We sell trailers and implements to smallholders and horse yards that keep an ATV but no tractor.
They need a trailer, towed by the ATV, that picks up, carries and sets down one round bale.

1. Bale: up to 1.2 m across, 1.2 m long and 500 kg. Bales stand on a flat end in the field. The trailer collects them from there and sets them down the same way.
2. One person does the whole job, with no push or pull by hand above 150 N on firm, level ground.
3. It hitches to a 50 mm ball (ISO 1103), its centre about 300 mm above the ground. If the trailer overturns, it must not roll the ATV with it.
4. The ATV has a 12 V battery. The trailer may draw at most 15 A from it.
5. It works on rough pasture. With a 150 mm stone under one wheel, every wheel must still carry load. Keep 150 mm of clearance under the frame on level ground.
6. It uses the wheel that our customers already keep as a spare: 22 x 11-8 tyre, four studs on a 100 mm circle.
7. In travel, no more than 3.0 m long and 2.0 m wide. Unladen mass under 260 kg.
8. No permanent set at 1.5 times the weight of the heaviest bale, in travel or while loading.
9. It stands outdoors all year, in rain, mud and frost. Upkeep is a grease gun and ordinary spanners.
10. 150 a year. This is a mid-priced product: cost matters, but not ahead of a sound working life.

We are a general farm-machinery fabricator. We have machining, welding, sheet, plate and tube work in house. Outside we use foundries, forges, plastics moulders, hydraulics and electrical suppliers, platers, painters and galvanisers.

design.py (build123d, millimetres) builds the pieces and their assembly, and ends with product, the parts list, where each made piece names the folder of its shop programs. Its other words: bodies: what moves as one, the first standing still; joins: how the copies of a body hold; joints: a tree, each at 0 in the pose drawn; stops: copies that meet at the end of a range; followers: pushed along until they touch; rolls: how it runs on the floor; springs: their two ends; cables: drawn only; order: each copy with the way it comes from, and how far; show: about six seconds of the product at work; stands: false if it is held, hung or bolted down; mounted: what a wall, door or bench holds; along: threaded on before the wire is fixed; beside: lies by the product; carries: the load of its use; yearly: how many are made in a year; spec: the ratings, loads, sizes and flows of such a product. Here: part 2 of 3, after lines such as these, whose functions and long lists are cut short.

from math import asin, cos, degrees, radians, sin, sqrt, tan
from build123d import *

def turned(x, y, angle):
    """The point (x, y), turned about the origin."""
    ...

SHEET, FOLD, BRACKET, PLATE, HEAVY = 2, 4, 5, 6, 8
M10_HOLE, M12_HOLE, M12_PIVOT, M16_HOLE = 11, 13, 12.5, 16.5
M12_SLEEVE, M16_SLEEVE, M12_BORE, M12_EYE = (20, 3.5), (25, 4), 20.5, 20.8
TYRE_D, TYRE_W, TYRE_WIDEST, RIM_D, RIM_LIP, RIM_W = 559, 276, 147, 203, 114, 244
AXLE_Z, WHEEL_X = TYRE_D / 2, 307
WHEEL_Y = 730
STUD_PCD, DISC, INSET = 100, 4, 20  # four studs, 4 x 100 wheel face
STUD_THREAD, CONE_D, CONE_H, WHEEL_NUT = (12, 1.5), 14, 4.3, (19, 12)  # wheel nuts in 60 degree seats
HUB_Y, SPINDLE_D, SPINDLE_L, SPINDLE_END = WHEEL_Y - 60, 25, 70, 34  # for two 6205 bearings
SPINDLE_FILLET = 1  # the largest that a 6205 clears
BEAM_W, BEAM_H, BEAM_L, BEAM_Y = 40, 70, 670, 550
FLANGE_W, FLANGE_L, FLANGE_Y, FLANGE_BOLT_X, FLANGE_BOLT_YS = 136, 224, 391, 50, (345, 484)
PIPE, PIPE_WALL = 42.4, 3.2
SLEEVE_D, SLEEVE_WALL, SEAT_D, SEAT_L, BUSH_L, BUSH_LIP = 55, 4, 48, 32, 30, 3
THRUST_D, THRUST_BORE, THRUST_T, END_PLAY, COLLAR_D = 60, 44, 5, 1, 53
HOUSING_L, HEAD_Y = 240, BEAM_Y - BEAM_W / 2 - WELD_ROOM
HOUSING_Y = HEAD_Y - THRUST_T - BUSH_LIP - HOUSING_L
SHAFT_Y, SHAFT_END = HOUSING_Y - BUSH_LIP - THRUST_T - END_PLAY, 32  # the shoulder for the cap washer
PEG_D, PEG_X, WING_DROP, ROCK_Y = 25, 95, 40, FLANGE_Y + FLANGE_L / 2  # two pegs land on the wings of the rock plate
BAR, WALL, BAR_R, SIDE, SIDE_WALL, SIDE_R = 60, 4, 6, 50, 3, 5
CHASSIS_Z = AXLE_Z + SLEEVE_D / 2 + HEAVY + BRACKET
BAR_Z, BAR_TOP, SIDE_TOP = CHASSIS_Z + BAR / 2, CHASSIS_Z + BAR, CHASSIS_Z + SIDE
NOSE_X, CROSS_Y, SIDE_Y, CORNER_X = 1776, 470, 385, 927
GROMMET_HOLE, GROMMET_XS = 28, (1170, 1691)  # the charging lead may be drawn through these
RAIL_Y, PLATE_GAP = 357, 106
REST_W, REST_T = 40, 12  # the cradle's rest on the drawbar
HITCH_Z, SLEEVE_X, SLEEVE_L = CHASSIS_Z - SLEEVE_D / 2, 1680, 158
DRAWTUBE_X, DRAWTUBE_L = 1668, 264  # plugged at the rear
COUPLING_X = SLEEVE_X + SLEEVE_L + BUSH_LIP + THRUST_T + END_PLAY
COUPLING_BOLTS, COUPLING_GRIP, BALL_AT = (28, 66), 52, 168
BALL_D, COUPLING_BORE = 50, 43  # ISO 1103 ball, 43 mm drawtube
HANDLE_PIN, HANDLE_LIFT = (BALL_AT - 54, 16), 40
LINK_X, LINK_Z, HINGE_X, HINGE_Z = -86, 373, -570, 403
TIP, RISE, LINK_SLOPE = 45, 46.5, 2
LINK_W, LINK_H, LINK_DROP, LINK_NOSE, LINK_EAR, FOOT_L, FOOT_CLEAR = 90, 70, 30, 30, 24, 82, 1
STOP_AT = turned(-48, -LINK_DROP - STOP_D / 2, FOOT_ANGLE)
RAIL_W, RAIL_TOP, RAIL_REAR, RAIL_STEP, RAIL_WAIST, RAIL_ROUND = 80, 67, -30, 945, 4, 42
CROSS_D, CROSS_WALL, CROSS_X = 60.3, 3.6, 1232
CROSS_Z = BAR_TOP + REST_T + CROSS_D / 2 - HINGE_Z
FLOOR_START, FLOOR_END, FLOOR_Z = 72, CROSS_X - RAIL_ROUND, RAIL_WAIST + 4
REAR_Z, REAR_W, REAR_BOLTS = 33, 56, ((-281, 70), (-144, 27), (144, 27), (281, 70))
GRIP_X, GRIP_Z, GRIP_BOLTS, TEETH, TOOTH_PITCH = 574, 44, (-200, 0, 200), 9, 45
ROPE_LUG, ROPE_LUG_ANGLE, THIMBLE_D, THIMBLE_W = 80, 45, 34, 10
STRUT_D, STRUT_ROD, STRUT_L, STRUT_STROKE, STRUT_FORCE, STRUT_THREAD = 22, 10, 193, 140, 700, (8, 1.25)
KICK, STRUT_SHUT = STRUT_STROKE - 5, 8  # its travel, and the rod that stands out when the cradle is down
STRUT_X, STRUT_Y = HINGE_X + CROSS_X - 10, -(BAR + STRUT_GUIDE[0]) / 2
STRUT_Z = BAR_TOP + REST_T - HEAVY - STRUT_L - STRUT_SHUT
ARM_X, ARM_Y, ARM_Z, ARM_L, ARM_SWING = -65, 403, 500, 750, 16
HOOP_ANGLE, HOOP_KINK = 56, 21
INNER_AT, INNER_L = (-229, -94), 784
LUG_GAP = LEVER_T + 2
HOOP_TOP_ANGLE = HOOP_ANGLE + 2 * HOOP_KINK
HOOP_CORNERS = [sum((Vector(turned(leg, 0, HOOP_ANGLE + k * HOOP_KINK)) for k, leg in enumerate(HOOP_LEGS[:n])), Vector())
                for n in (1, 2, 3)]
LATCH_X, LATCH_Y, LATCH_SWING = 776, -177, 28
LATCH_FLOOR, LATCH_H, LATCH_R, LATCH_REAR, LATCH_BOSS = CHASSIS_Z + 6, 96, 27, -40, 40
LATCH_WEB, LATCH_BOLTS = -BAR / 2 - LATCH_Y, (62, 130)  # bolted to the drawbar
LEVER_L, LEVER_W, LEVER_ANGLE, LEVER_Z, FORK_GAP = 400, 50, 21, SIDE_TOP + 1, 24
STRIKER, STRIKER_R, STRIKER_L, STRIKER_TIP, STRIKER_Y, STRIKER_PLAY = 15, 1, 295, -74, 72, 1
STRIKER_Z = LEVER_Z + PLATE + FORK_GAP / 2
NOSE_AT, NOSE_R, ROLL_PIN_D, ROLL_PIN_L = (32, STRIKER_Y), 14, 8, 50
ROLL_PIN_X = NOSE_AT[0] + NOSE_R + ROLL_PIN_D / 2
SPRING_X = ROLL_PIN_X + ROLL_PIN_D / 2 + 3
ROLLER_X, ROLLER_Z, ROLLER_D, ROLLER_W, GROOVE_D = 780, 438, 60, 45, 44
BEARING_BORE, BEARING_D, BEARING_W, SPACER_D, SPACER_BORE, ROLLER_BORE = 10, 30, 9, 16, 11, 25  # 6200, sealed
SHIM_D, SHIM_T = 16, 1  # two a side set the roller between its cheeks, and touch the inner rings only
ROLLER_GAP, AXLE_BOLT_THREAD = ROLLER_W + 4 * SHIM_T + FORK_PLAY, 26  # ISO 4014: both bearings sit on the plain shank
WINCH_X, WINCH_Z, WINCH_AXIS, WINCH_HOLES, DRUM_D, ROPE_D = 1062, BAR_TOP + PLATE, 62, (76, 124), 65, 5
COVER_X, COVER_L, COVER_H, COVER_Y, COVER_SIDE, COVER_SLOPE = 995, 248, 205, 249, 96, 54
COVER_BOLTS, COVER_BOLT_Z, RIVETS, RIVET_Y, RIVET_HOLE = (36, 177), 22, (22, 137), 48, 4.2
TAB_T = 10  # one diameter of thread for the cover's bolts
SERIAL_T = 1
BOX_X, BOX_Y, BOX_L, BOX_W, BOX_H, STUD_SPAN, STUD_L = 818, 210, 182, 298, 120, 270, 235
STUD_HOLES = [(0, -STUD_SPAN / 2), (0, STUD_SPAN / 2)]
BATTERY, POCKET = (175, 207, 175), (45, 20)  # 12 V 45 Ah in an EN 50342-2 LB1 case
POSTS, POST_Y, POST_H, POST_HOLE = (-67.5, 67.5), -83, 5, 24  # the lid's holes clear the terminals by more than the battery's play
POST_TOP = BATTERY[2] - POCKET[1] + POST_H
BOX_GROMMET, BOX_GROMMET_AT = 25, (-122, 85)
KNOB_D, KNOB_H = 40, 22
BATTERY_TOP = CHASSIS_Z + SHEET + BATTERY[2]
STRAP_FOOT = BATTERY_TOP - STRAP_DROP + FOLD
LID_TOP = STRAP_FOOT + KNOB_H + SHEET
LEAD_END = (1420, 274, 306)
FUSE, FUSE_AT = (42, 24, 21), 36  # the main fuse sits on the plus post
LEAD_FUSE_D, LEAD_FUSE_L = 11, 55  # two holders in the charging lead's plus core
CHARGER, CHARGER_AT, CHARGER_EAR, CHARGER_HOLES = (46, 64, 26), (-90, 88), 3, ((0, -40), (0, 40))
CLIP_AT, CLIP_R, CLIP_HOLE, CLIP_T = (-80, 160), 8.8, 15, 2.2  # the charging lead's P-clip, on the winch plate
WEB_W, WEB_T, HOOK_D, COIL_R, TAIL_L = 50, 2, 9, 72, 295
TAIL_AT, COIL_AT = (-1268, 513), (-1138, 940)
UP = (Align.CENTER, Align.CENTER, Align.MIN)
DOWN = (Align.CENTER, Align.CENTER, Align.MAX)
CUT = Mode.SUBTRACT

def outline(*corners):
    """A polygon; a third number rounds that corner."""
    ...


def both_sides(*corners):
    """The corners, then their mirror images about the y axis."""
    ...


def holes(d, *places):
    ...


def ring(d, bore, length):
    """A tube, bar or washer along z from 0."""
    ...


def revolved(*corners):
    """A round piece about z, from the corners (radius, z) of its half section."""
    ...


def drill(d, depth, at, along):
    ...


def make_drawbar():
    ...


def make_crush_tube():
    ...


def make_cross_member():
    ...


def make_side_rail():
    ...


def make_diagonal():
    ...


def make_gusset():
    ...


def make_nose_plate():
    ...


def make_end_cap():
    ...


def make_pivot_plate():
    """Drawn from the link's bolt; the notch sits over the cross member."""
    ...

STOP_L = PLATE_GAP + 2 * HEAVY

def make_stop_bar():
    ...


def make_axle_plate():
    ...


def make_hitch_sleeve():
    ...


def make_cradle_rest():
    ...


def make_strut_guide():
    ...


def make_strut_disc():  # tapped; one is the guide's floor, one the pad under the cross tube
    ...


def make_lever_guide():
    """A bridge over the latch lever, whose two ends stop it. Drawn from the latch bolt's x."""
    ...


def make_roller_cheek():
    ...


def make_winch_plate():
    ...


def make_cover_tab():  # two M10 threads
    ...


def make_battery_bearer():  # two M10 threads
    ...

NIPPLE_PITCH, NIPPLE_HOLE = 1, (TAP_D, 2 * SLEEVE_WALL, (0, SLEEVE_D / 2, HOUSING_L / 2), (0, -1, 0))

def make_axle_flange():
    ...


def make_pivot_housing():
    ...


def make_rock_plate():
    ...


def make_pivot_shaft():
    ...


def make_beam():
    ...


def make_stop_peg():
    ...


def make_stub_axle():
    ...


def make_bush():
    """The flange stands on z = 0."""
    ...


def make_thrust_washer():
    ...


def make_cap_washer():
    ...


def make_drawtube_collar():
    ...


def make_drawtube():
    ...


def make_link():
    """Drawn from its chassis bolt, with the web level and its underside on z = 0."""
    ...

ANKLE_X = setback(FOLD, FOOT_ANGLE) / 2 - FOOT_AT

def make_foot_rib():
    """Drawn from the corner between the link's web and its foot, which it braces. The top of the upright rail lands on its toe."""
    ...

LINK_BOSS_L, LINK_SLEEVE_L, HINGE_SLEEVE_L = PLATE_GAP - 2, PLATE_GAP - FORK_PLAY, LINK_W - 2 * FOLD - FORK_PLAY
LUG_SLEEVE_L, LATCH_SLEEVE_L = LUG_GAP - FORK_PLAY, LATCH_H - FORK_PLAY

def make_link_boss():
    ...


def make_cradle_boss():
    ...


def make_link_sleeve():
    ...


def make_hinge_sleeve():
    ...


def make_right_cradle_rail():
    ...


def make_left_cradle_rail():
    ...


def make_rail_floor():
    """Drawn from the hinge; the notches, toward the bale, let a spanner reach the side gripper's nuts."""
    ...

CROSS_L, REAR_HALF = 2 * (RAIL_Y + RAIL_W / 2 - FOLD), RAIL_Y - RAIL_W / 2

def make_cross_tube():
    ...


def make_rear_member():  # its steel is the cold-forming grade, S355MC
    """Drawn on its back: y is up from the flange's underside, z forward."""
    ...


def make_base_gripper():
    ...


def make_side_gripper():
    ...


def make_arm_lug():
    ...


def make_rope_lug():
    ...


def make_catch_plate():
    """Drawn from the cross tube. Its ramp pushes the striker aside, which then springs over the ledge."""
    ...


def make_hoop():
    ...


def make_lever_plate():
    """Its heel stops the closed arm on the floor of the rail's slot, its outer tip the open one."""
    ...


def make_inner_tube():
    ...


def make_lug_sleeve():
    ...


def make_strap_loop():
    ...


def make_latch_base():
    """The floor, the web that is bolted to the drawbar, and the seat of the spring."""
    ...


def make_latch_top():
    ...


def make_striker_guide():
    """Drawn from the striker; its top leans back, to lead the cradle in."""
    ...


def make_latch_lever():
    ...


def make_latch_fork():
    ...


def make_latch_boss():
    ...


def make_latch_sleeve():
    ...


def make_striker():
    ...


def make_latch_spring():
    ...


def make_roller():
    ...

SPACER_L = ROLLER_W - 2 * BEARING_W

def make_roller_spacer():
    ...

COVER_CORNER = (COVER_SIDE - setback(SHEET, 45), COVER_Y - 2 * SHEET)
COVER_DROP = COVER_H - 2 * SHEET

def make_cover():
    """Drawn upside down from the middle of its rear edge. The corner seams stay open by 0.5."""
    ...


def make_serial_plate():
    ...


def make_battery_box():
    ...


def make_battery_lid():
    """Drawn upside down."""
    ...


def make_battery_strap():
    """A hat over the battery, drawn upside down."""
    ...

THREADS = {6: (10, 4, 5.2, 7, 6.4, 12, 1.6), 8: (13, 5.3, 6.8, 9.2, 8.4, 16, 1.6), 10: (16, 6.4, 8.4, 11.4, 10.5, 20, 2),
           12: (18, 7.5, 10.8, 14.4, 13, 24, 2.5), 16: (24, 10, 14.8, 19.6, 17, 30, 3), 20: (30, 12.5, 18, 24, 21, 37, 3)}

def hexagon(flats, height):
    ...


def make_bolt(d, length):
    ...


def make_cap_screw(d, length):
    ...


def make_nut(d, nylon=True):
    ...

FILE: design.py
def make_washer(d):
    bore, outside, t = THREADS[d][4:]
    return ring(outside, bore, t)


def make_stud():
    with BuildPart() as stud:
        Cylinder(5, STUD_L, align=DOWN)
        chamfer(stud.edges().sort_by(Axis.Z)[0], 0.6)
    return stud.part

def make_tyre():
    seat, lip, wide = RIM_D / 2, RIM_W / 2 - 4, TYRE_W / 2
    with BuildPart() as tyre:
        with BuildSketch(Plane.XZ):
            with BuildLine():
                Polyline((seat, 0), (seat, lip), (RIM_LIP, lip), (RIM_LIP, lip + 6))
                ThreePointArc((RIM_LIP, lip + 6), (129, wide - 3.8), (TYRE_WIDEST, wide))
                EllipticalCenterArc((TYRE_WIDEST, 0), TYRE_D / 2 - TYRE_WIDEST, wide, start_angle=0, arc_size=90)
                mirror(about=Plane.XZ)
            make_face()
            holes(3, (TYRE_D / 2, 0))  # the mould's seam, as a groove
        revolve(axis=Axis.Z)
    return tyre.part


STUDS = [turned(STUD_PCD / 2, 0, 45 + 90 * k) for k in range(4)]


def cone(z):
    """A corner on the cone of a wheel nut and its seat, z above the hub's face."""
    return CONE_D / 2 + z * tan(radians(30)), z


def make_wheel_nut():
    with BuildPart() as nut:
        add(revolved((0, 1), cone(1), cone(CONE_H), (0, CONE_H)))
        with Locations((0, 0, CONE_H)):
            add(hexagon(*WHEEL_NUT))
        Cylinder(STUD_THREAD[0] / 2, CONE_H + WHEEL_NUT[1], align=UP, mode=CUT)
    return nut.part


def make_rim():
    half = [(RIM_D / 2, RIM_W / 2 - 4), (RIM_LIP, RIM_W / 2 - 4), (RIM_LIP, RIM_W / 2), (100, RIM_W / 2, 2), (99, 112), (93, 108)]
    disc = [(93, 14), (88, 14), (86, DISC), (34, DISC), (34, 0), (93, 0)]
    with BuildPart() as rim:
        add(revolved(*half, *[(r, z - INSET) for r, z in disc], *[(c[0], -c[1], *c[2:]) for c in reversed(half)]))
        with Locations(*[(x, y, -INSET) for x, y in STUDS]):
            Cone(cone(0)[0], cone(DISC)[0], DISC, align=UP, mode=CUT)
        with Locations(Plane((0, -97, 45), z_dir=(0, 1, 1))):
            Cylinder(4, 32, align=UP)  # valve
    return rim.part


HUB_FACE = WHEEL_Y - INSET - HUB_Y


def make_hub():
    with BuildPart() as hub:
        add(revolved((17, 5), (21, 5), (21, 2), (33, 2), (33, HUB_FACE - 10), (66, HUB_FACE - 10), (66, HUB_FACE), (33, HUB_FACE), (33, SPINDLE_L + 12),
                     (26, SPINDLE_L + 12), (26, SPINDLE_L - 5), (17, SPINDLE_L - 5)))
        with Locations(*[(x, y, HUB_FACE) for x, y in STUDS]):
            Cylinder(6, 20, align=UP)
    return hub.part


def make_hub_bearings():
    return revolved((SPINDLE_D / 2, 0, SPINDLE_FILLET + 0.2), (20, 0), (20, 4.95), (16.95, 4.95), (16.95, SPINDLE_L - 4.95), (20, SPINDLE_L - 4.95),
                    (20, SPINDLE_L), (SPINDLE_D / 2, SPINDLE_L))


def make_dust_cap():
    return revolved((24.8, 0), (26, 0), (26, 8), (28, 8), (28, 10), (26, 10), (26, 34, 8), (0, 34), (0, 32.8), (24.8, 32.8, 7))


def make_coupling():
    """Drawn from its rear end, on the drawtube's axis."""
    with BuildPart() as coupling:
        with BuildSketch(Plane.XY.offset(-22)):
            add(outline((80, -29), (BALL_AT + 10, -29), (BALL_AT + 10, 29), (80, 29)))
        extrude(amount=50)
        fillet(coupling.faces().sort_by(Axis.Z)[-1].edges().filter_by(Axis.X), 5)
        with Locations((BALL_AT + 8, 0, 0)):
            add(revolved((0, -22), (28, -22), (28, 27, 17), (0, 27)))  # domed nose
        with BuildSketch(Plane.XY.offset(-25)):
            add(outline((62, -26), (80, -35), (BALL_AT + 42, -37, 35), (BALL_AT + 42, 37, 35), (80, 35), (62, 26)))
        extrude(amount=5)  # rim
        with Locations(Plane.YZ):
            Cylinder(25.5, 82, align=UP)
        with Locations(Pos(COUPLING_BOLTS[0], 0, 0), Pos(COUPLING_BOLTS[1], 0, 0) * Rot(90, 0, 0)):
            Cylinder(12.5, COUPLING_GRIP)
            Cylinder(M12_HOLE / 2, COUPLING_GRIP, mode=CUT)
        with Locations((HANDLE_PIN[0] - 30, 0, 30)):
            Box(16, 14, 16)  # safety catch
        with BuildSketch(Plane.XZ):
            with Locations((104, 6)):
                SlotOverall(34, 9)
        extrude(amount=31, both=True)  # wear indicator
        drill(COUPLING_BORE, 90, (0, 0, 0), (1, 0, 0))
        with Locations((HANDLE_PIN[0] + 1, 0, 2)):
            Box(50, 22.4, 30, align=UP, mode=CUT)  # takes the handle
        drill(8.2, 40, (HANDLE_PIN[0], -20, HANDLE_PIN[1]), (0, 1, 0))
        with Locations((BALL_AT, 0, -2)):
            Sphere(BALL_D / 2, mode=CUT)
            Cylinder(BALL_D / 2, 30, align=DOWN, mode=CUT)
    return coupling.part


def make_coupling_handle():
    with BuildPart() as handle:
        with BuildSketch(Plane.XZ):
            with Locations((HANDLE_PIN[0], 0)):
                add(outline((10, 8), (6, 96, 50), (-128, 94, 7), (-128, 76, 7), (-20, 72, 24), (-20, 8)))
        extrude(amount=11, both=True)
        fillet(handle.edges().filter_by(lambda e: abs(e.center().Y) > 10 and e.center().Z > 9), 4)
        with Locations(Pos(HANDLE_PIN[0], 0, HANDLE_PIN[1]) * Rot(90, 0, 0)):
            Cylinder(4, 39)
    return handle.part


def make_strut_tube():
    r, bore, stud = STRUT_D / 2, STRUT_ROD / 2 + 0.1, STRUT_THREAD[0] / 2
    return revolved((bore, 0), (r, 0, 2), (r, STRUT_L, 2), (stud, STRUT_L), (stud, STRUT_L + HEAVY - 0.5), (0, STRUT_L + HEAVY - 0.5),
                    (0, STRUT_L - 6), (bore, STRUT_L - 6))


def make_strut_rod():
    r, stud = STRUT_ROD / 2, STRUT_THREAD[0] / 2
    return revolved((0, -HEAVY), (stud, -HEAVY), (stud, 0), (r, 0), (r, STRUT_L - 6), (0, STRUT_L - 6))


WINCH_TERMINALS = [(-38, y, WINCH_AXIS + 62) for y in (112, 88)]


def make_winch():
    with BuildPart() as winch:
        for side in (1, -1):
            with BuildSketch(Plane.XZ.offset(side * WINCH_HOLES[1] / 2)):
                add(outline(*both_sides((52, 0), (52, WINCH_AXIS + 56, 20))))
            extrude(amount=16, both=True)
        for y, d, length in ((78, 80, 115), (-138, 100, 60), (-165, 40, 27)):  # motor, gearbox, freewheel knob
            with Locations(Plane((0, y, WINCH_AXIS), z_dir=(0, 1, 0))):
                Cylinder(d / 2, length, align=UP)
        with Locations(*[Plane((x, 0, WINCH_AXIS + 44), z_dir=(0, 1, 0)) for x in (-38, 38)]):
            Cylinder(5, 100)  # tie bars
        with Locations((5, 112, WINCH_AXIS + 58)):
            Box(70, 76, 48)  # contactor and receiver
        with Locations(*[Plane(at, z_dir=(1, 0, 0)) for at in WINCH_TERMINALS]):
            Cylinder(6, 10, align=UP)
        drill(20.2, 120, (0, -60, WINCH_AXIS), (0, 1, 0))
        for place in GridLocations(*WINCH_HOLES, 2, 2).local_locations:
            drill(8, 18, place.position, (0, 0, 1))
    return winch.part


def make_winch_drum():  # with its wound rope
    half = [(10, 59), (10, 45.5), (48, 45.5), (48, 41), (DRUM_D / 2, 41)]
    return revolved((0, 59), *half, *[(r, -z) for r, z in reversed(half)], (0, -59))


def make_battery():
    with BuildPart() as battery:
        with BuildSketch():
            RectangleRounded(*BATTERY[:2], 6)
        extrude(amount=BATTERY[2])
        fillet(battery.edges().filter_by(Plane.XY), 5)
        with Locations(*[(x, POST_Y, POST_TOP - POST_H) for x in POSTS]):
            Box(POCKET[0], POCKET[0], POCKET[1], align=UP, mode=CUT)
            Cylinder(9, POST_H, align=UP)
        for x in POSTS:
            drill(8, 16, (x, POST_Y, POST_TOP), (0, 0, -1))  # M8 terminals
    return battery.part


def make_charger():
    with BuildPart() as charger:
        Box(*CHARGER, align=UP)
        with BuildSketch():
            RectangleRounded(24, CHARGER[1] + 32, 6)
            holes(6.6, *CHARGER_HOLES)
        extrude(amount=CHARGER_EAR)
    return charger.part

def make_cable_lug():
    with BuildPart() as lug:
        with BuildSketch():
            add(outline((-8, -8, 7), (16, -8), (16, 8), (-8, 8, 7)))
            holes(8.4, (0, 0))
        extrude(amount=2)
        with Locations(Plane((12, 0, 4.5), z_dir=(1, 0, 0))):
            Cylinder(5, 16, align=UP)
    return lug.part


def make_battery_fuse():
    """Its tongue goes under the terminal screw, and the lead leaves downward."""
    with BuildPart() as holder:
        with Locations((FUSE_AT, 0, 1 - POST_H)):
            Box(*FUSE, align=UP)
        fillet(holder.edges().filter_by(Axis.X), 3)
        with BuildSketch():
            add(outline((-8, -8, 7), (FUSE_AT, -8), (FUSE_AT, 8), (-8, 8, 7)))
            holes(8.4, (0, 0))
        extrude(amount=2)
    return holder.part


def make_lead_fuse():
    return revolved((0, 0), (LEAD_FUSE_D / 2, 0, 2), (LEAD_FUSE_D / 2, LEAD_FUSE_L, 2), (0, LEAD_FUSE_L))


def make_lead_clip():  # band and liner in one
    with BuildPart() as clip:
        with BuildSketch(Plane.XZ):
            add(outline((0, 0), (CLIP_HOLE + 7.5, 0), (CLIP_HOLE + 7.5, CLIP_T), (0, CLIP_T)))
            with Locations((0, CLIP_R)):
                Circle(CLIP_R)
            holes(12, (0, CLIP_R))
        extrude(amount=7.5, both=True)
        drill(6.4, CLIP_T, (CLIP_HOLE, 0, 0), (0, 0, 1))
    return clip.part


def make_terminal_screw():
    with BuildPart() as screw:
        add(revolved((0, -13), (4, -13), (4, 0), (8, 0), (8, 40, 1.5), (0, 40)))
        with Locations((0, 0, 9)):
            add(hexagon(17, 9))  # under the lid
    return screw.part


def make_handwheel():
    with BuildPart() as wheel:
        with BuildSketch(Plane.XY.offset(KNOB_H / 2)):
            Circle(14)
            with PolarLocations(KNOB_D / 2 - 7, 4):
                Circle(7)
        extrude(amount=KNOB_H / 2)
        Cylinder(10, KNOB_H / 2, align=UP)
        Cylinder(5, KNOB_H, align=UP, mode=CUT)
    return wheel.part


def make_grommet(hole, bore, t, lip):
    return revolved((bore / 2, 2), (hole / 2 + 3, 2, 0.8), (hole / 2 + 3, 0), (hole / 2, 0), (hole / 2, -t), (hole / 2 + lip, -t),
                    (hole / 2 + lip, -t - 2, 0.8), (bore / 2, -t - 2))

def make_tube_plug(wall):  # its ribs are drawn squeezed to the bore; free, they are 1 larger across
    bore = PIPE / 2 - wall
    ribs = [c for z in (-3, -6, -9, -12) for c in ((bore - 1.2, z + 1), (bore, z + 1), (bore, z), (bore - 1.2, z))]
    return revolved((0, 5), (PIPE / 2, 5, 2), (PIPE / 2, 0), (bore - 1.2, 0), *ribs, (bore - 1.2, -13), (bore - 2.8, -13), (bore - 2.8, 0), (0, 0))


def make_grease_nipple():
    with BuildPart() as nipple:
        add(hexagon(11, 3))
        add(revolved((0, -5.5), (5, -5.5), (5, 0), (3, 3), (2.45, 4.4), (2.45, 5.8), (3.25, 6.8), (3.25, 7.9), (1.6, 10.5), (0, 10.5)))
    return nipple.part


def make_roll_pin():
    with BuildPart() as pin:
        add(ring(ROLL_PIN_D, ROLL_PIN_D - 3, ROLL_PIN_L))
        with Locations((0, -ROLL_PIN_D / 2, 0)):
            Box(1, ROLL_PIN_D, ROLL_PIN_L, align=UP, mode=CUT)
    return pin.part


def make_rivet():
    with BuildPart() as rivet:
        with BuildSketch(Plane.XZ):
            with BuildLine():
                Polyline((3.5, 0), (2, 0), (2, -3), (3.5, -3))
                RadiusArc((3.5, -3), (0, -5.4), 3.75)
                Line((0, -5.4), (0, 2.4))
                RadiusArc((0, 2.4), (3.5, 0), 3.75)
            make_face()
        revolve(axis=Axis.Z)
    return rivet.part


def make_rope_thimble():
    half = [(M12_BORE / 2, THIMBLE_W / 2), (THIMBLE_D / 2, THIMBLE_W / 2), (THIMBLE_D / 2, 3)]
    return revolved(*half, (THIMBLE_D / 2 - 3, 0), *[(r, -z) for r, z in reversed(half)])


def make_strap_hook():
    """A double J of wire; the webbing's bar lies along x and the hook points to +y."""
    half, radii = [(5, 42, 34), (5, 76, 34), (5, 76, 0), (5, 38, 0), (40, 0, 0)], [16, 16, 12, 6]
    with BuildPart() as hook:
        with BuildLine() as path:
            FilletPolyline(*half, *[(-x, y, z) for x, y, z in reversed(half)], radius=radii + radii[::-1])
        with BuildSketch(Plane(half[0], z_dir=(0, 1, 0))):
            Circle(HOOK_D / 2)
        sweep(path=path.wire())
    return hook.part


EYE_R, RATCHET_BOLT_Z = HOOK_D / 2 + WEB_T, 16


def make_strap_tail():
    with BuildPart() as tail:
        with BuildSketch(Plane.YZ):
            add(outline((0, 0), (60, 0), (TAIL_L - 50, 0), (TAIL_L, RATCHET_BOLT_Z - EYE_R), (TAIL_L, RATCHET_BOLT_Z + EYE_R), (TAIL_L - 50, 3 * WEB_T),
                        (TAIL_L - 50, WEB_T), (60, WEB_T), (60, 2 * WEB_T), (30, 3 * WEB_T), (0, 2 * EYE_R)))
            with Locations((0, EYE_R), (TAIL_L, RATCHET_BOLT_Z)):
                Circle(EYE_R)
                Circle(HOOK_D / 2, mode=CUT)
        extrude(amount=WEB_W / 2 - 2, both=True)
    return tail.part


def make_ratchet():
    """Drawn from the bolt that takes the short webbing."""
    with BuildPart() as ratchet:
        for x in (29, -29):
            with BuildSketch(Plane.YZ.offset(x)):  # frame
                add(outline((-16, 0, 12), (125, 0, 24), (125, 52, 24), (-16, 32, 12)))
            extrude(amount=2, both=True)
            with BuildSketch(Plane.YZ.offset(x * 33 / 29)):  # handle
                add(outline((-110, 42, 7), (-30, 38), (20, 22), (124, 6, 20), (124, 54, 20), (20, 56), (-110, 58, 7)))
            extrude(amount=2, both=True)
        with Locations((0, 55, 0)):
            Box(58, 80, 3, align=UP)
        with Locations((0, 40, 44)):
            Box(66, 36, 3)  # pawl
        for x in (25, -25):
            with BuildSketch(Plane.YZ.offset(x)):  # ratchet wheels
                with Locations((99, 29)):
                    add(outline(*[turned(r, 0, 30 * k) for k in range(12) for r in (20, 25)]))
            extrude(amount=1.5, both=True)
        for y, z, d, length in ((0, RATCHET_BOLT_Z, HOOK_D, 76), (99, 29, 22, 78), (-101, 50, 8, 74)):
            with Locations(Plane((0, y, z), z_dir=(1, 0, 0))):
                Cylinder(d / 2, length)
    return ratchet.part


def make_ratchet_grip():
    return ring(16, 8, 60)


COIL_HOOK = (52, 2 * COIL_R + EYE_R - 2 * WEB_T)


def make_strap_coil():
    with BuildPart() as coil:
        with BuildSketch(Plane.YZ):
            with Locations((0, COIL_R)):
                Circle(COIL_R)
            add(outline((0, 2 * COIL_R - 2 * WEB_T), (COIL_HOOK[0], COIL_HOOK[1] - EYE_R), (COIL_HOOK[0], COIL_HOOK[1] + EYE_R), (0, 2 * COIL_R + WEB_T)))
            with Locations(COIL_HOOK):
                Circle(EYE_R)
            holes(HOOK_D, COIL_HOOK)
            holes(70, (0, COIL_R))
        extrude(amount=WEB_W / 2 - 2, both=True)
    return coil.part


# ---- Places. Of each pair, the right (-y) comes first.

SIGNS, SIDES = (-1, 1), (Rot(0, 0, 180), Rot(0, 0, 0))
UPRIGHT, ACROSS, FLIP = Rot(90, 0, 0), Location(Plane.YZ), Rot(180, 0, 0)
AXLES = [side * Pos(0, 0, AXLE_Z) * Rot(-90, 0, 0) for side in SIDES]  # z points outward
WHEELS = [axle * Pos(side * x, 0, 0) for axle, side in zip(AXLES, SIGNS) for x in (-WHEEL_X, WHEEL_X)]  # rear, front
HITCH = Pos(0, 0, HITCH_Z) * ACROSS  # z points forward
CRADLE = Pos(HINGE_X, 0, HINGE_Z)
CROSS = CRADLE * Pos(CROSS_X, 0, CROSS_Z)
REAR = CRADLE * Pos(RAIL_REAR, 0, REAR_Z) * ACROSS
PIVOTS = [Pos(ARM_X, s * ARM_Y, ARM_Z) * side for s, side in zip(SIGNS, SIDES)]
ARMS = [PIVOTS[0] * Rot(-ARM_SWING, 0, 0), PIVOTS[1]]
LATCH = Pos(LATCH_X, LATCH_Y, 0)
STRIKER_LINE = LATCH * Pos(0, STRIKER_Y, STRIKER_Z)
ROLLER = Pos(ROLLER_X, 0, ROLLER_Z) * UPRIGHT
COVER = Pos(COVER_X, 0, SIDE_TOP + COVER_H) * FLIP
BOX = Pos(BOX_X, BOX_Y, 0)
CHEEKS = [Pos(COVER_X + COVER_CORNER[0], s * COVER_CORNER[1], SIDE_TOP) * Rot(0, 0, -45 * s) * UPRIGHT for s in SIGNS]
BOX_OUTLET = BOX * Pos(BOX_L / 2, BOX_GROMMET_AT[0], CHASSIS_Z + BOX_GROMMET_AT[1]) * ACROSS
CLIP = Pos(WINCH_X, 0, WINCH_Z) * Pos(*CLIP_AT)
CHARGER_SEAT = Pos(WINCH_X, 0, WINCH_Z) * Pos(*CHARGER_AT)
STRUT = Pos(STRUT_X, STRUT_Y, STRUT_Z)
LEAD_FUSES = [CHARGER_SEAT * Pos(-10, -20, 105) * FLIP, Pos(LEAD_END) * Pos(-10 - LEAD_FUSE_L, 9, 0) * ACROSS]  # one near each battery
ROPE_EYE = (CROSS * Rot(0, -ROPE_LUG_ANGLE, 0) * Pos(ROPE_LUG, 0, 0)).position


def facing(at, way):
    return Location(Plane(at, z_dir=way))


def on_cheek(side, along, up, out=0):
    """A place on the outside of the cover's slanted wall, with z outward."""
    s = SIGNS[side]
    return facing((CHEEKS[side] * Pos(along, up, -s * (2 * SHEET + out))).position, (1, s, 0))


# use: thread, length, grip (None: into a thread, with thread locker), the places of the heads. Class 8.8, zinc plated
FIXINGS = {
    "axle": (12, 35, BRACKET + HEAVY, [Pos(x, s * y, CHASSIS_Z) for s in SIGNS for y in FLANGE_BOLT_YS for x in (-FLANGE_BOLT_X, FLANGE_BOLT_X)]),
    "coupling": (12, 80, COUPLING_GRIP, [Pos(COUPLING_X + COUPLING_BOLTS[0], 0, HITCH_Z + COUPLING_GRIP / 2),
                                         facing((COUPLING_X + COUPLING_BOLTS[1], -COUPLING_GRIP / 2, HITCH_Z), (0, -1, 0))]),
    "roller": (10, 80, ROLLER_GAP + 2 * FOLD, [ROLLER * Pos(0, 0, -ROLLER_GAP / 2 - FOLD) * FLIP]),
    "latch bracket": (12, 90, BAR + BRACKET, [facing((LATCH_X + x, BAR / 2, BAR_Z), (0, 1, 0)) for x in LATCH_BOLTS]),
    "latch arm": (12, 130, LATCH_H + 2 * BRACKET, [LATCH * Pos(0, 0, LATCH_FLOOR - BRACKET) * FLIP]),
    "link": (16, 150, STOP_L, [facing((LINK_X, s * RAIL_Y - STOP_L / 2, LINK_Z), (0, -1, 0)) for s in SIGNS]),
    # The same bolt as at the links, so its end stands out inward
    "hinge": (16, 150, LINK_W, [facing((HINGE_X, s * (RAIL_Y + LINK_W / 2), HINGE_Z), (0, s, 0)) for s in SIGNS]),
    "side gripper": (10, 30, PLATE + FOLD, [facing((HINGE_X + GRIP_X + x, s * (REAR_HALF - PLATE), HINGE_Z + GRIP_Z), (0, -s, 0))
                                            for s in SIGNS for x in GRIP_BOLTS]),
    "base gripper": (12, 35, 2 * PLATE, [REAR * Pos(*at, -PLATE) * FLIP for at in REAR_BOLTS]),
    "arm": (12, 50, LUG_GAP + 2 * PLATE, [Pos(ARM_X + x * ARM_L / 2 + LUG_GAP / 2 + PLATE, s * ARM_Y, ARM_Z) * ACROSS for s in SIGNS for x in SIGNS]),
    "rope": (12, 50, LUG_GAP + 2 * PLATE, [facing(ROPE_EYE + (0, LUG_GAP / 2 + PLATE, 0), (0, 1, 0))]),
    "winch": (8, 20, None, [Pos(WINCH_X, 0, BAR_TOP) * place * FLIP for place in GridLocations(*WINCH_HOLES, 2, 2).local_locations]),
    "clip": (6, 20, PLATE + CLIP_T, [CLIP * Pos(-CLIP_HOLE, 0, CLIP_T)]),
    "charger": (6, 20, PLATE + CHARGER_EAR, [CHARGER_SEAT * Pos(*at, CHARGER_EAR) for at in CHARGER_HOLES]),
    "cover": (10, 20, None, [on_cheek(side, at, COVER_BOLT_Z) for side in (0, 1) for at in COVER_BOLTS]),
}
PLACES, FITTED = {}, {use: [] for use in FIXINGS}  # each fastener's places; each use's copies, with the way they come from


def fit(use, name, place, travel):
    PLACES.setdefault(name, []).append(place)
    FITTED.setdefault(use, []).append((f"{name}-{len(PLACES[name])}", tuple(Plane(place).z_dir), travel))


def fit_nut(use, d, place, travel=40):
    fit(use, f"Washer M{d}", place, travel)
    fit(use, f"Lock nut M{d}", place * Pos(0, 0, THREADS[d][6]), travel)


for use, (d, length, grip, heads) in FIXINGS.items():
    for head in heads:
        fit(use, f"Washer M{d}", head, 15)
        fit(use, f"{'Cap screw' if d == 6 else 'Bolt'} M{d}x{length}", head * Pos(0, 0, THREADS[d][6]), length + 2)
        if grip:
            fit_nut(use, d, head * Pos(0, 0, -grip) * FLIP, length - grip + 5)
for axle in AXLES:
    fit_nut("beam", 16, axle * Pos(0, 0, SHAFT_Y - THRUST_T) * FLIP)
for wheel in WHEELS:
    fit_nut("hub", 20, wheel * Pos(0, 0, HUB_Y + SPINDLE_L))
fit("spring seat", "Washer M20", STRIKER_LINE * Pos(SPRING_X - 3, 0, 0) * ACROSS, 15)


def copies(piece, places):
    return [place * piece for place in places]


def fasteners(name):
    kind, size = name.rsplit(" M")
    make = {"Bolt": make_bolt, "Cap screw": make_cap_screw, "Lock nut": make_nut, "Washer": make_washer}[kind]
    return copies(make(*map(int, size.split("x"))), PLACES[name])


if __name__ == "__main__":
    ends = lambda origin, z, length, out=0: [origin * Pos(0, 0, z - out) * FLIP, origin * Pos(0, 0, z + length + out)]
    bushes = [*ends(AXLES[0], HOUSING_Y, HOUSING_L), *ends(AXLES[1], HOUSING_Y, HOUSING_L), *ends(HITCH, SLEEVE_X, SLEEVE_L)]
    thrusts = [place * Pos(0, 0, BUSH_LIP) for place in bushes]
    links = [Pos(LINK_X, s * RAIL_Y, LINK_Z) * Rot(0, LINK_SLOPE, 0) * Pos(0, 0, -LINK_DROP) for s in SIGNS]
    eyes = [*[arm * Pos(x * ARM_L / 2, 0, 0) * ACROSS for arm in ARMS for x in SIGNS], Pos(ROPE_EYE) * UPRIGHT]
    inner_tubes = [arm * Pos(-INNER_L / 2, *INNER_AT) * ACROSS for arm in ARMS]
    hoop_top = Pos(0, HOOP_CORNERS[2].X, HOOP_CORNERS[2].Y) * Rot(HOOP_TOP_ANGLE, 0, 0) * Pos(0, PIPE / 2, 0)
    studs = [BOX * Pos(*at) for at in STUD_HOLES]
    posts = [BOX * Pos(x, POST_Y, CHASSIS_Z + SHEET + POST_TOP) for x in POSTS]
    bearings = [ROLLER * side * Pos(0, 0, SPACER_L / 2) for side in (Pos(), FLIP)]
    assembly = Compound(children=[
        Pos(BAR / 2, 0, BAR_Z) * make_drawbar(),  # Drawbar-1
        Pos(0, -CROSS_Y, BAR_Z) * Rot(0, 0, 90) * make_cross_member(),  # Cross member-1
        *copies(make_crush_tube(), [Pos(LATCH_X + x, BAR / 2, BAR_Z) * UPRIGHT for x in LATCH_BOLTS]),  # Crush tube
        *copies(make_side_rail(), [Pos(BAR / 2, s * SIDE_Y, CHASSIS_Z + SIDE / 2) * Rot(90 + 90 * s, 0, 0) for s in SIGNS]),  # Side rail
        *copies(make_diagonal(), [Pos(CORNER_X, s * SIDE_Y, CHASSIS_Z + SIDE / 2) * Rot(90 + 90 * s, 0, 45) for s in SIGNS]),  # Diagonal
        *copies(make_gusset(), [Pos(0, 0, z) * Rot(0, 0, -90) for z in (BAR_TOP, CHASSIS_Z - FOLD)]),  # Gusset
        Pos(NOSE_X, 0, BAR_Z) * Rot(0, 0, 90) * Rot(45, 0, 0) * make_nose_plate(),  # Nose plate-1
        *copies(make_end_cap(), [side * Pos(0, CROSS_Y, BAR_Z) * Rot(0, 0, 180) * Rot(45, 0, 0) for side in SIDES]),  # End cap
        *copies(make_pivot_plate(), [Pos(LINK_X, s * (RAIL_Y + k * (PLATE_GAP + HEAVY) / 2), LINK_Z) * UPRIGHT for s in SIGNS for k in SIGNS]),  # Pivot plate
        *copies(make_stop_bar(), [Pos(LINK_X, s * RAIL_Y, LINK_Z) * UPRIGHT * Pos(*STOP_AT, -STOP_L / 2) for s in SIGNS]),  # Stop bar
        *copies(make_axle_plate(), [side * Pos(0, FLANGE_Y, CHASSIS_Z - BRACKET) for side in SIDES]),  # Axle plate
        HITCH * Pos(0, 0, SLEEVE_X) * make_hitch_sleeve(),  # Hitch sleeve-1
        Pos(HINGE_X + CROSS_X, 0, BAR_TOP + REST_T / 2) * make_cradle_rest(),  # Cradle rest-1
        STRUT * make_strut_guide(),  # Strut guide-1
        *copies(make_strut_disc(), [STRUT * Pos(0, 0, z) for z in (-HEAVY, STRUT_SHUT + STRUT_L)]),  # Strut disc
        STRUT * make_strut_rod(),  # Strut rod-1
        STRUT * Pos(0, 0, STRUT_SHUT) * make_strut_tube(),  # Strut tube-1
        Pos(LATCH_X, -SIDE_Y, SIDE_TOP) * UPRIGHT * make_lever_guide(),  # Lever guide-1
        *copies(make_roller_cheek(), [Pos(ROLLER_X, s * (ROLLER_GAP + FOLD) / 2, BAR_TOP) * UPRIGHT for s in SIGNS]),  # Roller cheek
        Pos(WINCH_X, 0, BAR_TOP) * make_winch_plate(),  # Winch plate-1
        *copies(make_cover_tab(), [cheek * Pos(0, 0, s * (TAB_T / 2 - SHEET)) for s, cheek in zip(SIGNS, CHEEKS)]),  # Cover tab
        BOX * Pos(0, 0, CHASSIS_Z - HEAVY) * make_battery_bearer(),  # Battery bearer-1

        *copies(make_axle_flange(), [side * Pos(0, FLANGE_Y, CHASSIS_Z - BRACKET - HEAVY) for side in SIDES]),  # Axle flange
        *copies(make_pivot_housing(), [axle * Pos(0, 0, HOUSING_Y) for axle in AXLES]),  # Pivot housing
        *copies(make_rock_plate(), [axle * Pos(0, 0, ROCK_Y) * Rot(0, 0, 180) for axle in AXLES]),  # Rock plate
        *copies(make_pivot_shaft(), [axle * Pos(0, 0, SHAFT_Y) * FLIP for axle in AXLES]),  # Pivot shaft
        *copies(make_beam(), [axle * Pos(-BEAM_L / 2, 0, BEAM_Y) for axle in AXLES]),  # Beam

        *copies(make_stop_peg(), [axle * Pos(s * PEG_X, 0, ROCK_Y - 2) for axle in AXLES for s in SIGNS]),  # Stop peg
        *copies(make_stub_axle(), [wheel * Pos(0, 0, BEAM_Y + BEAM_W / 2) for wheel in WHEELS]),  # Stub axle
        *copies(make_bush(), bushes),  # Bush
        *copies(make_thrust_washer(), thrusts[:4] + thrusts[5:]),  # Thrust washer
        *copies(make_cap_washer(), [axle * Pos(0, 0, SHAFT_Y) * FLIP for axle in AXLES]),  # Cap washer
        *copies(make_grease_nipple(), [axle * Pos(0, 0, HOUSING_Y) * Pos(NIPPLE_HOLE[2]) * Rot(-90, 0, 0) for axle in AXLES]),  # Grease nipple
        *copies(make_hub(), [wheel * Pos(0, 0, HUB_Y) for wheel in WHEELS]),  # Hub
        *copies(make_hub_bearings(), [wheel * Pos(0, 0, HUB_Y) for wheel in WHEELS]),  # Hub bearings
        *copies(make_dust_cap(), [wheel * Pos(0, 0, HUB_Y + SPINDLE_L + 4) for wheel in WHEELS]),  # Dust cap
        *copies(make_rim(), [wheel * Pos(0, 0, WHEEL_Y) for wheel in WHEELS]),  # Rim
        *copies(make_tyre(), [wheel * Pos(0, 0, WHEEL_Y) for wheel in WHEELS]),  # Tyre
        *copies(make_wheel_nut(), [wheel * Pos(*stud, WHEEL_Y - INSET) for wheel in WHEELS for stud in STUDS]),  # Wheel nut
        HITCH * Pos(0, 0, DRAWTUBE_X) * make_drawtube(),  # Drawtube-1
        HITCH * Pos(0, 0, DRAWTUBE_X) * FLIP * make_tube_plug(WALL),  # Drawtube plug-1

        thrusts[4] * make_drawtube_collar(),  # Drawtube collar-1
        Pos(COUPLING_X, 0, HITCH_Z) * make_coupling(),  # Coupling-1
        Pos(COUPLING_X, 0, HITCH_Z) * make_coupling_handle(),  # Coupling handle-1

        *copies(make_link(), links),  # Link
        *copies(make_foot_rib(), [link * Pos(ANKLE_X, 0, FOLD) * UPRIGHT for link in links]),  # Foot rib
        *copies(make_link_boss(), [Pos(LINK_X, s * RAIL_Y + LINK_BOSS_L / 2, LINK_Z) * UPRIGHT for s in SIGNS]),  # Link boss
        CRADLE * Pos(0, -RAIL_Y, 0) * make_right_cradle_rail(),  # Right cradle rail-1
        CRADLE * Pos(0, RAIL_Y, 0) * make_left_cradle_rail(),  # Left cradle rail-1
        *copies(make_rail_floor(), [CRADLE * Pos(0, s * RAIL_Y, FLOOR_Z + SHEET / 2) * Rot(90 + 90 * s, 0, 0) for s in SIGNS]),  # Rail floor
        *copies(make_cradle_boss(), [CRADLE * Pos(0, s * RAIL_Y + RAIL_W / 2, 0) * UPRIGHT for s in SIGNS]),  # Cradle boss
        *copies(make_link_sleeve(), [Pos(LINK_X, s * RAIL_Y + LINK_SLEEVE_L / 2, LINK_Z) * UPRIGHT for s in SIGNS]),  # Link sleeve
        *copies(make_hinge_sleeve(), [CRADLE * Pos(0, s * RAIL_Y + HINGE_SLEEVE_L / 2, 0) * UPRIGHT for s in SIGNS]),  # Hinge sleeve
        CROSS * Pos(0, CROSS_L / 2, 0) * UPRIGHT * make_cross_tube(),  # Cross tube-1
        REAR * make_rear_member(),  # Rear member-1
        *copies(make_arm_lug(), [pivot * Pos(x * ARM_L / 2 + k * (LUG_GAP + PLATE) / 2, 0, 0) * ACROSS for pivot in PIVOTS for x in SIGNS for k in SIGNS]),  # Arm lug
        *copies(make_rope_lug(), [CROSS * Pos(0, s * (LUG_GAP + PLATE) / 2, 0) * UPRIGHT * Rot(0, 0, ROPE_LUG_ANGLE) for s in SIGNS]),  # Rope lug
        CROSS * Pos(0, LATCH_Y + STRIKER_Y, 0) * UPRIGHT * make_catch_plate(),  # Catch plate-1
        *copies(make_side_gripper(), [CRADLE * Pos(GRIP_X, s * (REAR_HALF - PLATE / 2), GRIP_Z) * UPRIGHT for s in SIGNS]),  # Side gripper
        REAR * Pos(0, 0, -PLATE) * make_base_gripper(),  # Base gripper-1
        *copies(make_hoop(), ARMS),  # Hoop
        *copies(make_lever_plate(), eyes[:4]),  # Lever plate
        *copies(make_lug_sleeve(), [eye * Pos(0, 0, -LUG_SLEEVE_L / 2) for eye in eyes]),  # Lug sleeve
        *copies(make_inner_tube(), inner_tubes),  # Inner tube
        *copies(make_strap_loop(), [arm * hoop_top for arm in ARMS]),  # Strap loop
        *copies(make_tube_plug(PIPE_WALL), [end for tube in inner_tubes for end in ends(tube, 0, INNER_L)]),  # Tube plug

        LATCH * Pos(0, 0, LATCH_FLOOR - BRACKET) * make_latch_base(),  # Latch base-1
        LATCH * Pos(0, 0, LATCH_FLOOR + LATCH_H) * make_latch_top(),  # Latch top-1
        STRIKER_LINE * Pos(LATCH_REAR, 0, 0) * Rot(0, 0, 180) * ACROSS * make_striker_guide(),  # Striker guide-1
        LATCH * Pos(0, 0, LEVER_Z) * make_latch_lever(),  # Latch lever-1
        LATCH * Pos(0, 0, LEVER_Z + PLATE + FORK_GAP) * make_latch_fork(),  # Latch fork-1
        LATCH * Pos(0, 0, LATCH_FLOOR) * make_latch_boss(),  # Latch boss-1
        LATCH * Pos(0, 0, LATCH_FLOOR) * make_latch_sleeve(),  # Latch sleeve-1
        STRIKER_LINE * Pos(STRIKER_TIP, 0, 0) * make_striker(),  # Striker-1
        STRIKER_LINE * Pos(ROLL_PIN_X, 0, -ROLL_PIN_L / 2) * make_roll_pin(),  # Roll pin-1
        STRIKER_LINE * Pos(SPRING_X, 0, 0) * ACROSS * make_latch_spring(),  # Latch spring-1

        ROLLER * make_roller(),  # Roller-1
        ROLLER * Pos(0, 0, -SPACER_L / 2) * make_roller_spacer(),  # Roller spacer-1
        *copies(ring(16.4, BEARING_BORE, BEARING_W), bearings),  # Bearing inner ring
        *copies(ring(BEARING_D, 16.5, BEARING_W), bearings),  # Bearing outer ring
        *copies(ring(SHIM_D, BEARING_BORE, SHIM_T), [at * Pos(0, 0, BEARING_W + k * SHIM_T) for k in (0, 1) for at in bearings]),  # Shim
        Pos(WINCH_X, 0, WINCH_Z) * make_winch(),  # Winch-1
        Pos(WINCH_X, 0, WINCH_Z + WINCH_AXIS) * UPRIGHT * make_winch_drum(),  # Winch drum-1
        COVER * make_cover(),  # Cover-1
        CHEEKS[1] * Pos(0, COVER_DROP - RIVET_Y, -2 * SHEET - SERIAL_T) * make_serial_plate(),  # Serial plate-1
        *copies(make_rivet(), [on_cheek(1, at, COVER_DROP - RIVET_Y, SERIAL_T) for at in RIVETS]),  # Rivet
        BOX * Pos(0, 0, CHASSIS_Z) * make_battery_box(),  # Battery box-1
        BOX * Pos(0, 0, CHASSIS_Z + SHEET) * make_battery(),  # Battery-1
        BOX * Pos(0, 0, BATTERY_TOP + FOLD) * FLIP * make_battery_strap(),  # Battery strap-1
        BOX * Pos(0, 0, LID_TOP) * FLIP * make_battery_lid(),  # Battery lid-1
        *copies(make_stud(), [stud * Pos(0, 0, LID_TOP + KNOB_H + 3) for stud in studs]),  # Stud
        *copies(make_nut(10, nylon=False), [stud * Pos(0, 0, CHASSIS_Z - HEAVY) * FLIP for stud in studs]),  # Stud nut
        *copies(make_handwheel(), [stud * Pos(0, 0, z) for z in (STRAP_FOOT, LID_TOP) for stud in studs]),  # Handwheel
        posts[0] * Rot(0, 0, -90) * make_cable_lug(),  # Cable lug-1
        posts[1] * Rot(0, 0, -90) * make_battery_fuse(),  # Battery fuse-1
        *copies(make_lead_fuse(), LEAD_FUSES),  # Lead fuse
        CHARGER_SEAT * make_charger(),  # Charger-1
        CLIP * Rot(0, 0, 180) * make_lead_clip(),  # Lead clip-1
        *copies(make_terminal_screw(), [post * Pos(0, 0, 2) for post in posts]),  # Terminal screw
        *copies(make_grommet(GROMMET_HOLE, 22, WALL, 1.2), [Pos(x, 0, BAR_TOP) for x in GROMMET_XS]),  # Drawbar grommet
        BOX_OUTLET * make_grommet(BOX_GROMMET, 19, SHEET, 3),  # Box grommet-1
        eyes[4] * make_rope_thimble(),  # Rope thimble-1
        *copies(make_cable_lug(), [Pos(LEAD_END) * Pos(28, s * 9, -4.5) * Rot(0, 0, 180) for s in SIGNS]),  # Lead lug

        Pos(*TAIL_AT) * make_strap_tail(),  # Strap tail-1
        Pos(*TAIL_AT) * Pos(0, TAIL_L) * make_ratchet(),  # Ratchet-1
        Pos(*TAIL_AT) * Pos(-30, TAIL_L - 101, 50) * ACROSS * make_ratchet_grip(),  # Ratchet grip-1
        Pos(*COIL_AT) * make_strap_coil(),  # Strap coil-1
        *copies(make_strap_hook(), [Pos(*TAIL_AT, EYE_R) * Rot(0, 0, 180), Pos(*COIL_AT) * Pos(0, *COIL_HOOK)]),  # Strap hook

        *fasteners("Cap screw M6x20"),  # Cap screw M6x20
        *fasteners("Bolt M8x20"),  # Bolt M8x20
        *fasteners("Bolt M10x20"),  # Bolt M10x20
        *fasteners("Bolt M10x30"),  # Bolt M10x30
        *fasteners("Bolt M10x80"),  # Bolt M10x80
        *fasteners("Bolt M12x35"),  # Bolt M12x35
        *fasteners("Bolt M12x50"),  # Bolt M12x50
        *fasteners("Bolt M12x80"),  # Bolt M12x80
        *fasteners("Bolt M12x90"),  # Bolt M12x90
        *fasteners("Bolt M12x130"),  # Bolt M12x130
        *fasteners("Bolt M16x150"),  # Bolt M16x150
        *fasteners("Washer M6"),  # Washer M6
        *fasteners("Washer M8"),  # Washer M8
        *fasteners("Washer M10"),  # Washer M10
        *fasteners("Washer M12"),  # Washer M12
        *fasteners("Washer M16"),  # Washer M16
        *fasteners("Washer M20"),  # Washer M20
        *fasteners("Lock nut M6"),  # Lock nut M6
        *fasteners("Lock nut M10"),  # Lock nut M10
        *fasteners("Lock nut M12"),  # Lock nut M12
        *fasteners("Lock nut M16"),  # Lock nut M16
        *fasteners("Lock nut M20"),  # Lock nut M20
    ])


# ---- The product

GALVANISED, BLACK = "#aaa8a3 zinc steel", "black paint"
S235, S355 = "mild steel S235", "structural steel S355"
WHEEL, HUB = "ATV wheel and tyre 22 x 11-8, 4 x 100", "trailer hub 4 x 100 on two 6205-2RS"
WINCH = "winch 12 V 3500 lb with brake, contactor, radio receiver and 5 mm rope, freewheel pinned in gear"
STRAP, COUPLING = "ratchet strap 50 mm x 4 m, 5 t, chassis hooks", "ball coupling for a 50 mm ball and a 43 mm tube"
GAS_SPRING = f"gas spring {STRUT_ROD}/{STRUT_D}, stroke {STRUT_STROKE}, {STRUT_FORCE} N, M8 ends"
X, Y, Z, BACK, RIGHT, UNDER = (1, 0, 0), (0, 1, 0), (0, 0, 1), (-1, 0, 0), (0, -1, 0), (0, 0, -1)
OUTWARD, HANDS = (RIGHT, Y), ("right", "left")


def made(material, finish, *names):
    return {name: {"folder": name.lower().replace(" ", "_"), "material": material, "finish": finish} for name in names}


def bought(name, material, finish, grams, **more):
    return {"bought": name, "material": material, "finish": finish, "grams": grams, **more}


def thread(male, d, pitch, start, end):
    return {"male": male, "d": d, "pitch": pitch, "from": start, "to": end}


def of(name, *numbers):
    return [f"{name}-{n}" for n in numbers]


def share(name, k, each):
    """The k-th set of that many copies."""
    return of(name, *range(k * each + 1, (k + 1) * each + 1))


def fitted(use, k=0, sets=1):
    names = [name for name, _, _ in FITTED[use]]
    return names[k * len(names) // sets:(k + 1) * len(names) // sets]


def put(names, way=None, travel=60):
    return {"put": [names] if isinstance(names, str) else names, **({"from": way, "travel": travel} if way else {})}


def bolt_up(use, k=0, sets=1, **more):
    return [{**put(*step), **more} for step in FITTED[use] if step[0] in fitted(use, k, sets)]


def group(name, *steps):
    return {"group": name, "steps": list(steps)}


def welds(base, *others):
    return [[other, base, "weld"] for other in others]  # MIG fillets


def hinge(name, on, moves, at, axis, limits=None, **more):
    return {"name": name, "type": "hinge", "on": on, "moves": moves, "at": at, "axis": axis, **({"range": limits} if limits else {}), **more}


def stop(joint, at, a, b):
    return {"joint": joint, "at": at, "between": [a, b]}


RAILS = ["Right cradle rail-1", "Left cradle rail-1"]
WHEEL_NAMES = [f"{hand} {end} wheel" for hand in HANDS for end in ("rear", "front")]
LOOSE_STRAP = ["Strap tail-1", "Ratchet-1", "Ratchet grip-1", "Strap coil-1", *of("Strap hook", 1, 2)]
STANDARDS = {"Bolt": "ISO4017", "Cap screw": "ISO4762", "Lock nut": "ISO10511", "Washer": "ISO7089"}


def chassis_side(k):
    plates, cross = share("Pivot plate", k, 2), "Cross member-1"
    return [*welds(cross, f"Side rail-{k + 1}", f"Axle plate-{k + 1}", f"End cap-{k + 1}", f"Gusset-{k + 1}", *plates),
            *welds(f"Diagonal-{k + 1}", f"Side rail-{k + 1}", "Drawbar-1", f"Cover tab-{k + 1}"),
            *welds(f"Stop bar-{k + 1}", *plates), *welds(f"Side rail-{k + 1}", plates[1]), *welds("Drawbar-1", f"Gusset-{k + 1}")]


def side_joins(k):
    n, levers = k + 1, share("Lever plate", k, 2)
    return [*chassis_side(k), *welds(f"Pivot housing-{n}", f"Axle flange-{n}", f"Rock plate-{n}"),
            *welds(f"Axle flange-{n}", f"Rock plate-{n}"),
            *welds(f"Beam-{n}", f"Pivot shaft-{n}", *share("Stub axle", k, 2), *share("Stop peg", k, 2)),
            *[[bush, f"Pivot housing-{n}", "press"] for bush in share("Bush", k, 2)],
            *welds(f"Link-{n}", f"Link boss-{n}", f"Foot rib-{n}"),
            *welds(RAILS[k], f"Rail floor-{n}", f"Cradle boss-{n}", "Cross tube-1", "Rear member-1", *share("Arm lug", k, 4)),
            *welds(f"Hoop-{n}", f"Strap loop-{n}", *levers), *welds(f"Inner tube-{n}", *levers),
            *[[plug, f"Inner tube-{n}", "press"] for plug in share("Tube plug", k, 2)]]


def axle_steps(k):
    n, out, inward = k + 1, OUTWARD[k], OUTWARD[1 - k]
    return [group(f"{HANDS[k]} pivot", put(f"Pivot housing-{n}"), put(f"Axle flange-{n}", Z), put(f"Rock plate-{n}", out),
                  put(f"Bush-{2 * k + 1}", inward), put(f"Bush-{2 * k + 2}", out), put(f"Grease nipple-{n}", UNDER)),
            put(f"@{HANDS[k]} pivot", UNDER), *bolt_up("axle", k, 2),
            group(f"{HANDS[k]} beam", put(f"Beam-{n}"), put(f"Pivot shaft-{n}", inward), put(share("Stub axle", k, 2), out),
                  put(share("Stop peg", k, 2), inward, 70)),
            put(f"Thrust washer-{2 * k + 2}", out), put(f"@{HANDS[k]} beam", out, 310),
            put(f"Thrust washer-{2 * k + 1}", inward), put(f"Cap washer-{n}", inward), *bolt_up("beam", k, 2)]

def arm_steps(k):
    n, up = k + 1, tuple(Plane(ARMS[k] * Rot(HOOP_ANGLE - 90, 0, 0)).z_dir)
    top = tuple(Plane(ARMS[k] * Rot(HOOP_TOP_ANGLE - 90, 0, 0)).z_dir)
    return [group(f"{HANDS[k]} arm", put(share("Lever plate", k, 2)), put(f"Hoop-{n}", up, 120), put(f"Inner tube-{n}", OUTWARD[1 - k]),
                  put(f"Strap loop-{n}", top), put(f"Tube plug-{2 * k + 1}", (X, BACK)[k]), put(f"Tube plug-{2 * k + 2}", (BACK, X)[k]),
                  put(share("Lug sleeve", k, 2), X, 15)),
            put(f"@{HANDS[k]} arm", Z, 200)]


LEVER_TURN = tuple((LATCH * Pos(turned(0, -318, -LEVER_ANGLE))).position)  # turned about this point, the lever stays clear of its guide's ends
ROPE_Z, ROPE_WAY = ROLLER_Z - (GROOVE_D + ROPE_D) / 2, (-0.57, 0, 0.82)
ROPE_LEAVES = Vector(ROLLER_X, 0, ROLLER_Z) + Vector(-ROPE_WAY[2], 0, ROPE_WAY[0]) * (GROOVE_D + ROPE_D) / 2
ROPE_TIPPED, ROPE_UPRIGHT = 620, 1545  # rope paid out
TERMINALS = [tuple(Vector(WINCH_X, 0, WINCH_Z) + at) for at in WINCH_TERMINALS]


def paid_out(rope):
    return {joint: round(degrees(2 * rope / (d + ROPE_D))) for joint, d in (("winch", DRUM_D), ("roller", GROOVE_D))}


def cable(d, finish, *points):
    return {"d": d, "finish": finish, "through": [["chassis", tuple(at), way] for at, way in points]}


def battery_leads():
    """Minus from its lug, plus from the fuse; both pass the box's grommet to the contactor."""
    post = CHASSIS_Z + SHEET + POST_TOP
    minus, plus = [Vector(BOX_X + x, BOX_OUTLET.position.Y, post + 1 - POST_H) for x in POSTS]
    lug = (minus.X, BOX_Y + POST_Y - 28, post + 4.5)
    ends = [[(BOX_OUTLET.position + (0, 0, 4.5 * s), X), (terminal, X)] for s, terminal in zip(SIGNS, TERMINALS)]
    return [cable(8, "black rubber", (lug, RIGHT), (minus - (0, 0, 20), UNDER), *ends[0]), cable(8, "red rubber", (plus, UNDER), *ends[1])]

def charging_leads(k):
    """From the contactor to the charger, and on through the clip to a lug for the ATV's battery; plus has a fuse at each end."""
    (x, y, z), side = LEAD_END, 6 * k - 3
    start, end = (TERMINALS[k], BACK), ((x, y + 3 * side, z), X)
    output = (CHARGER_SEAT.position + (10 - 20 * k, -20, CHARGER[2]), UNDER)
    run = [(CHARGER_SEAT.position + (14 - side, CHARGER[1] / 2, 18), Y), *[(CLIP.position + (-side, along, CLIP_R), Y) for along in (-10, 10)],
           ((1010, y + side, z), X), ((x - 110, y + side, z), X)]
    a, b, c, d = [((fuse * Pos(0, 0, at)).position, way) for fuse, way in zip(LEAD_FUSES, (UNDER, X)) for at in (0, LEAD_FUSE_L)]
    cores = [(start, output), (*run, end)], [(start, a), (b, output), (*run, c), (d, end)]
    return [cable(6, "black rubber", *points) for points in cores[k]]
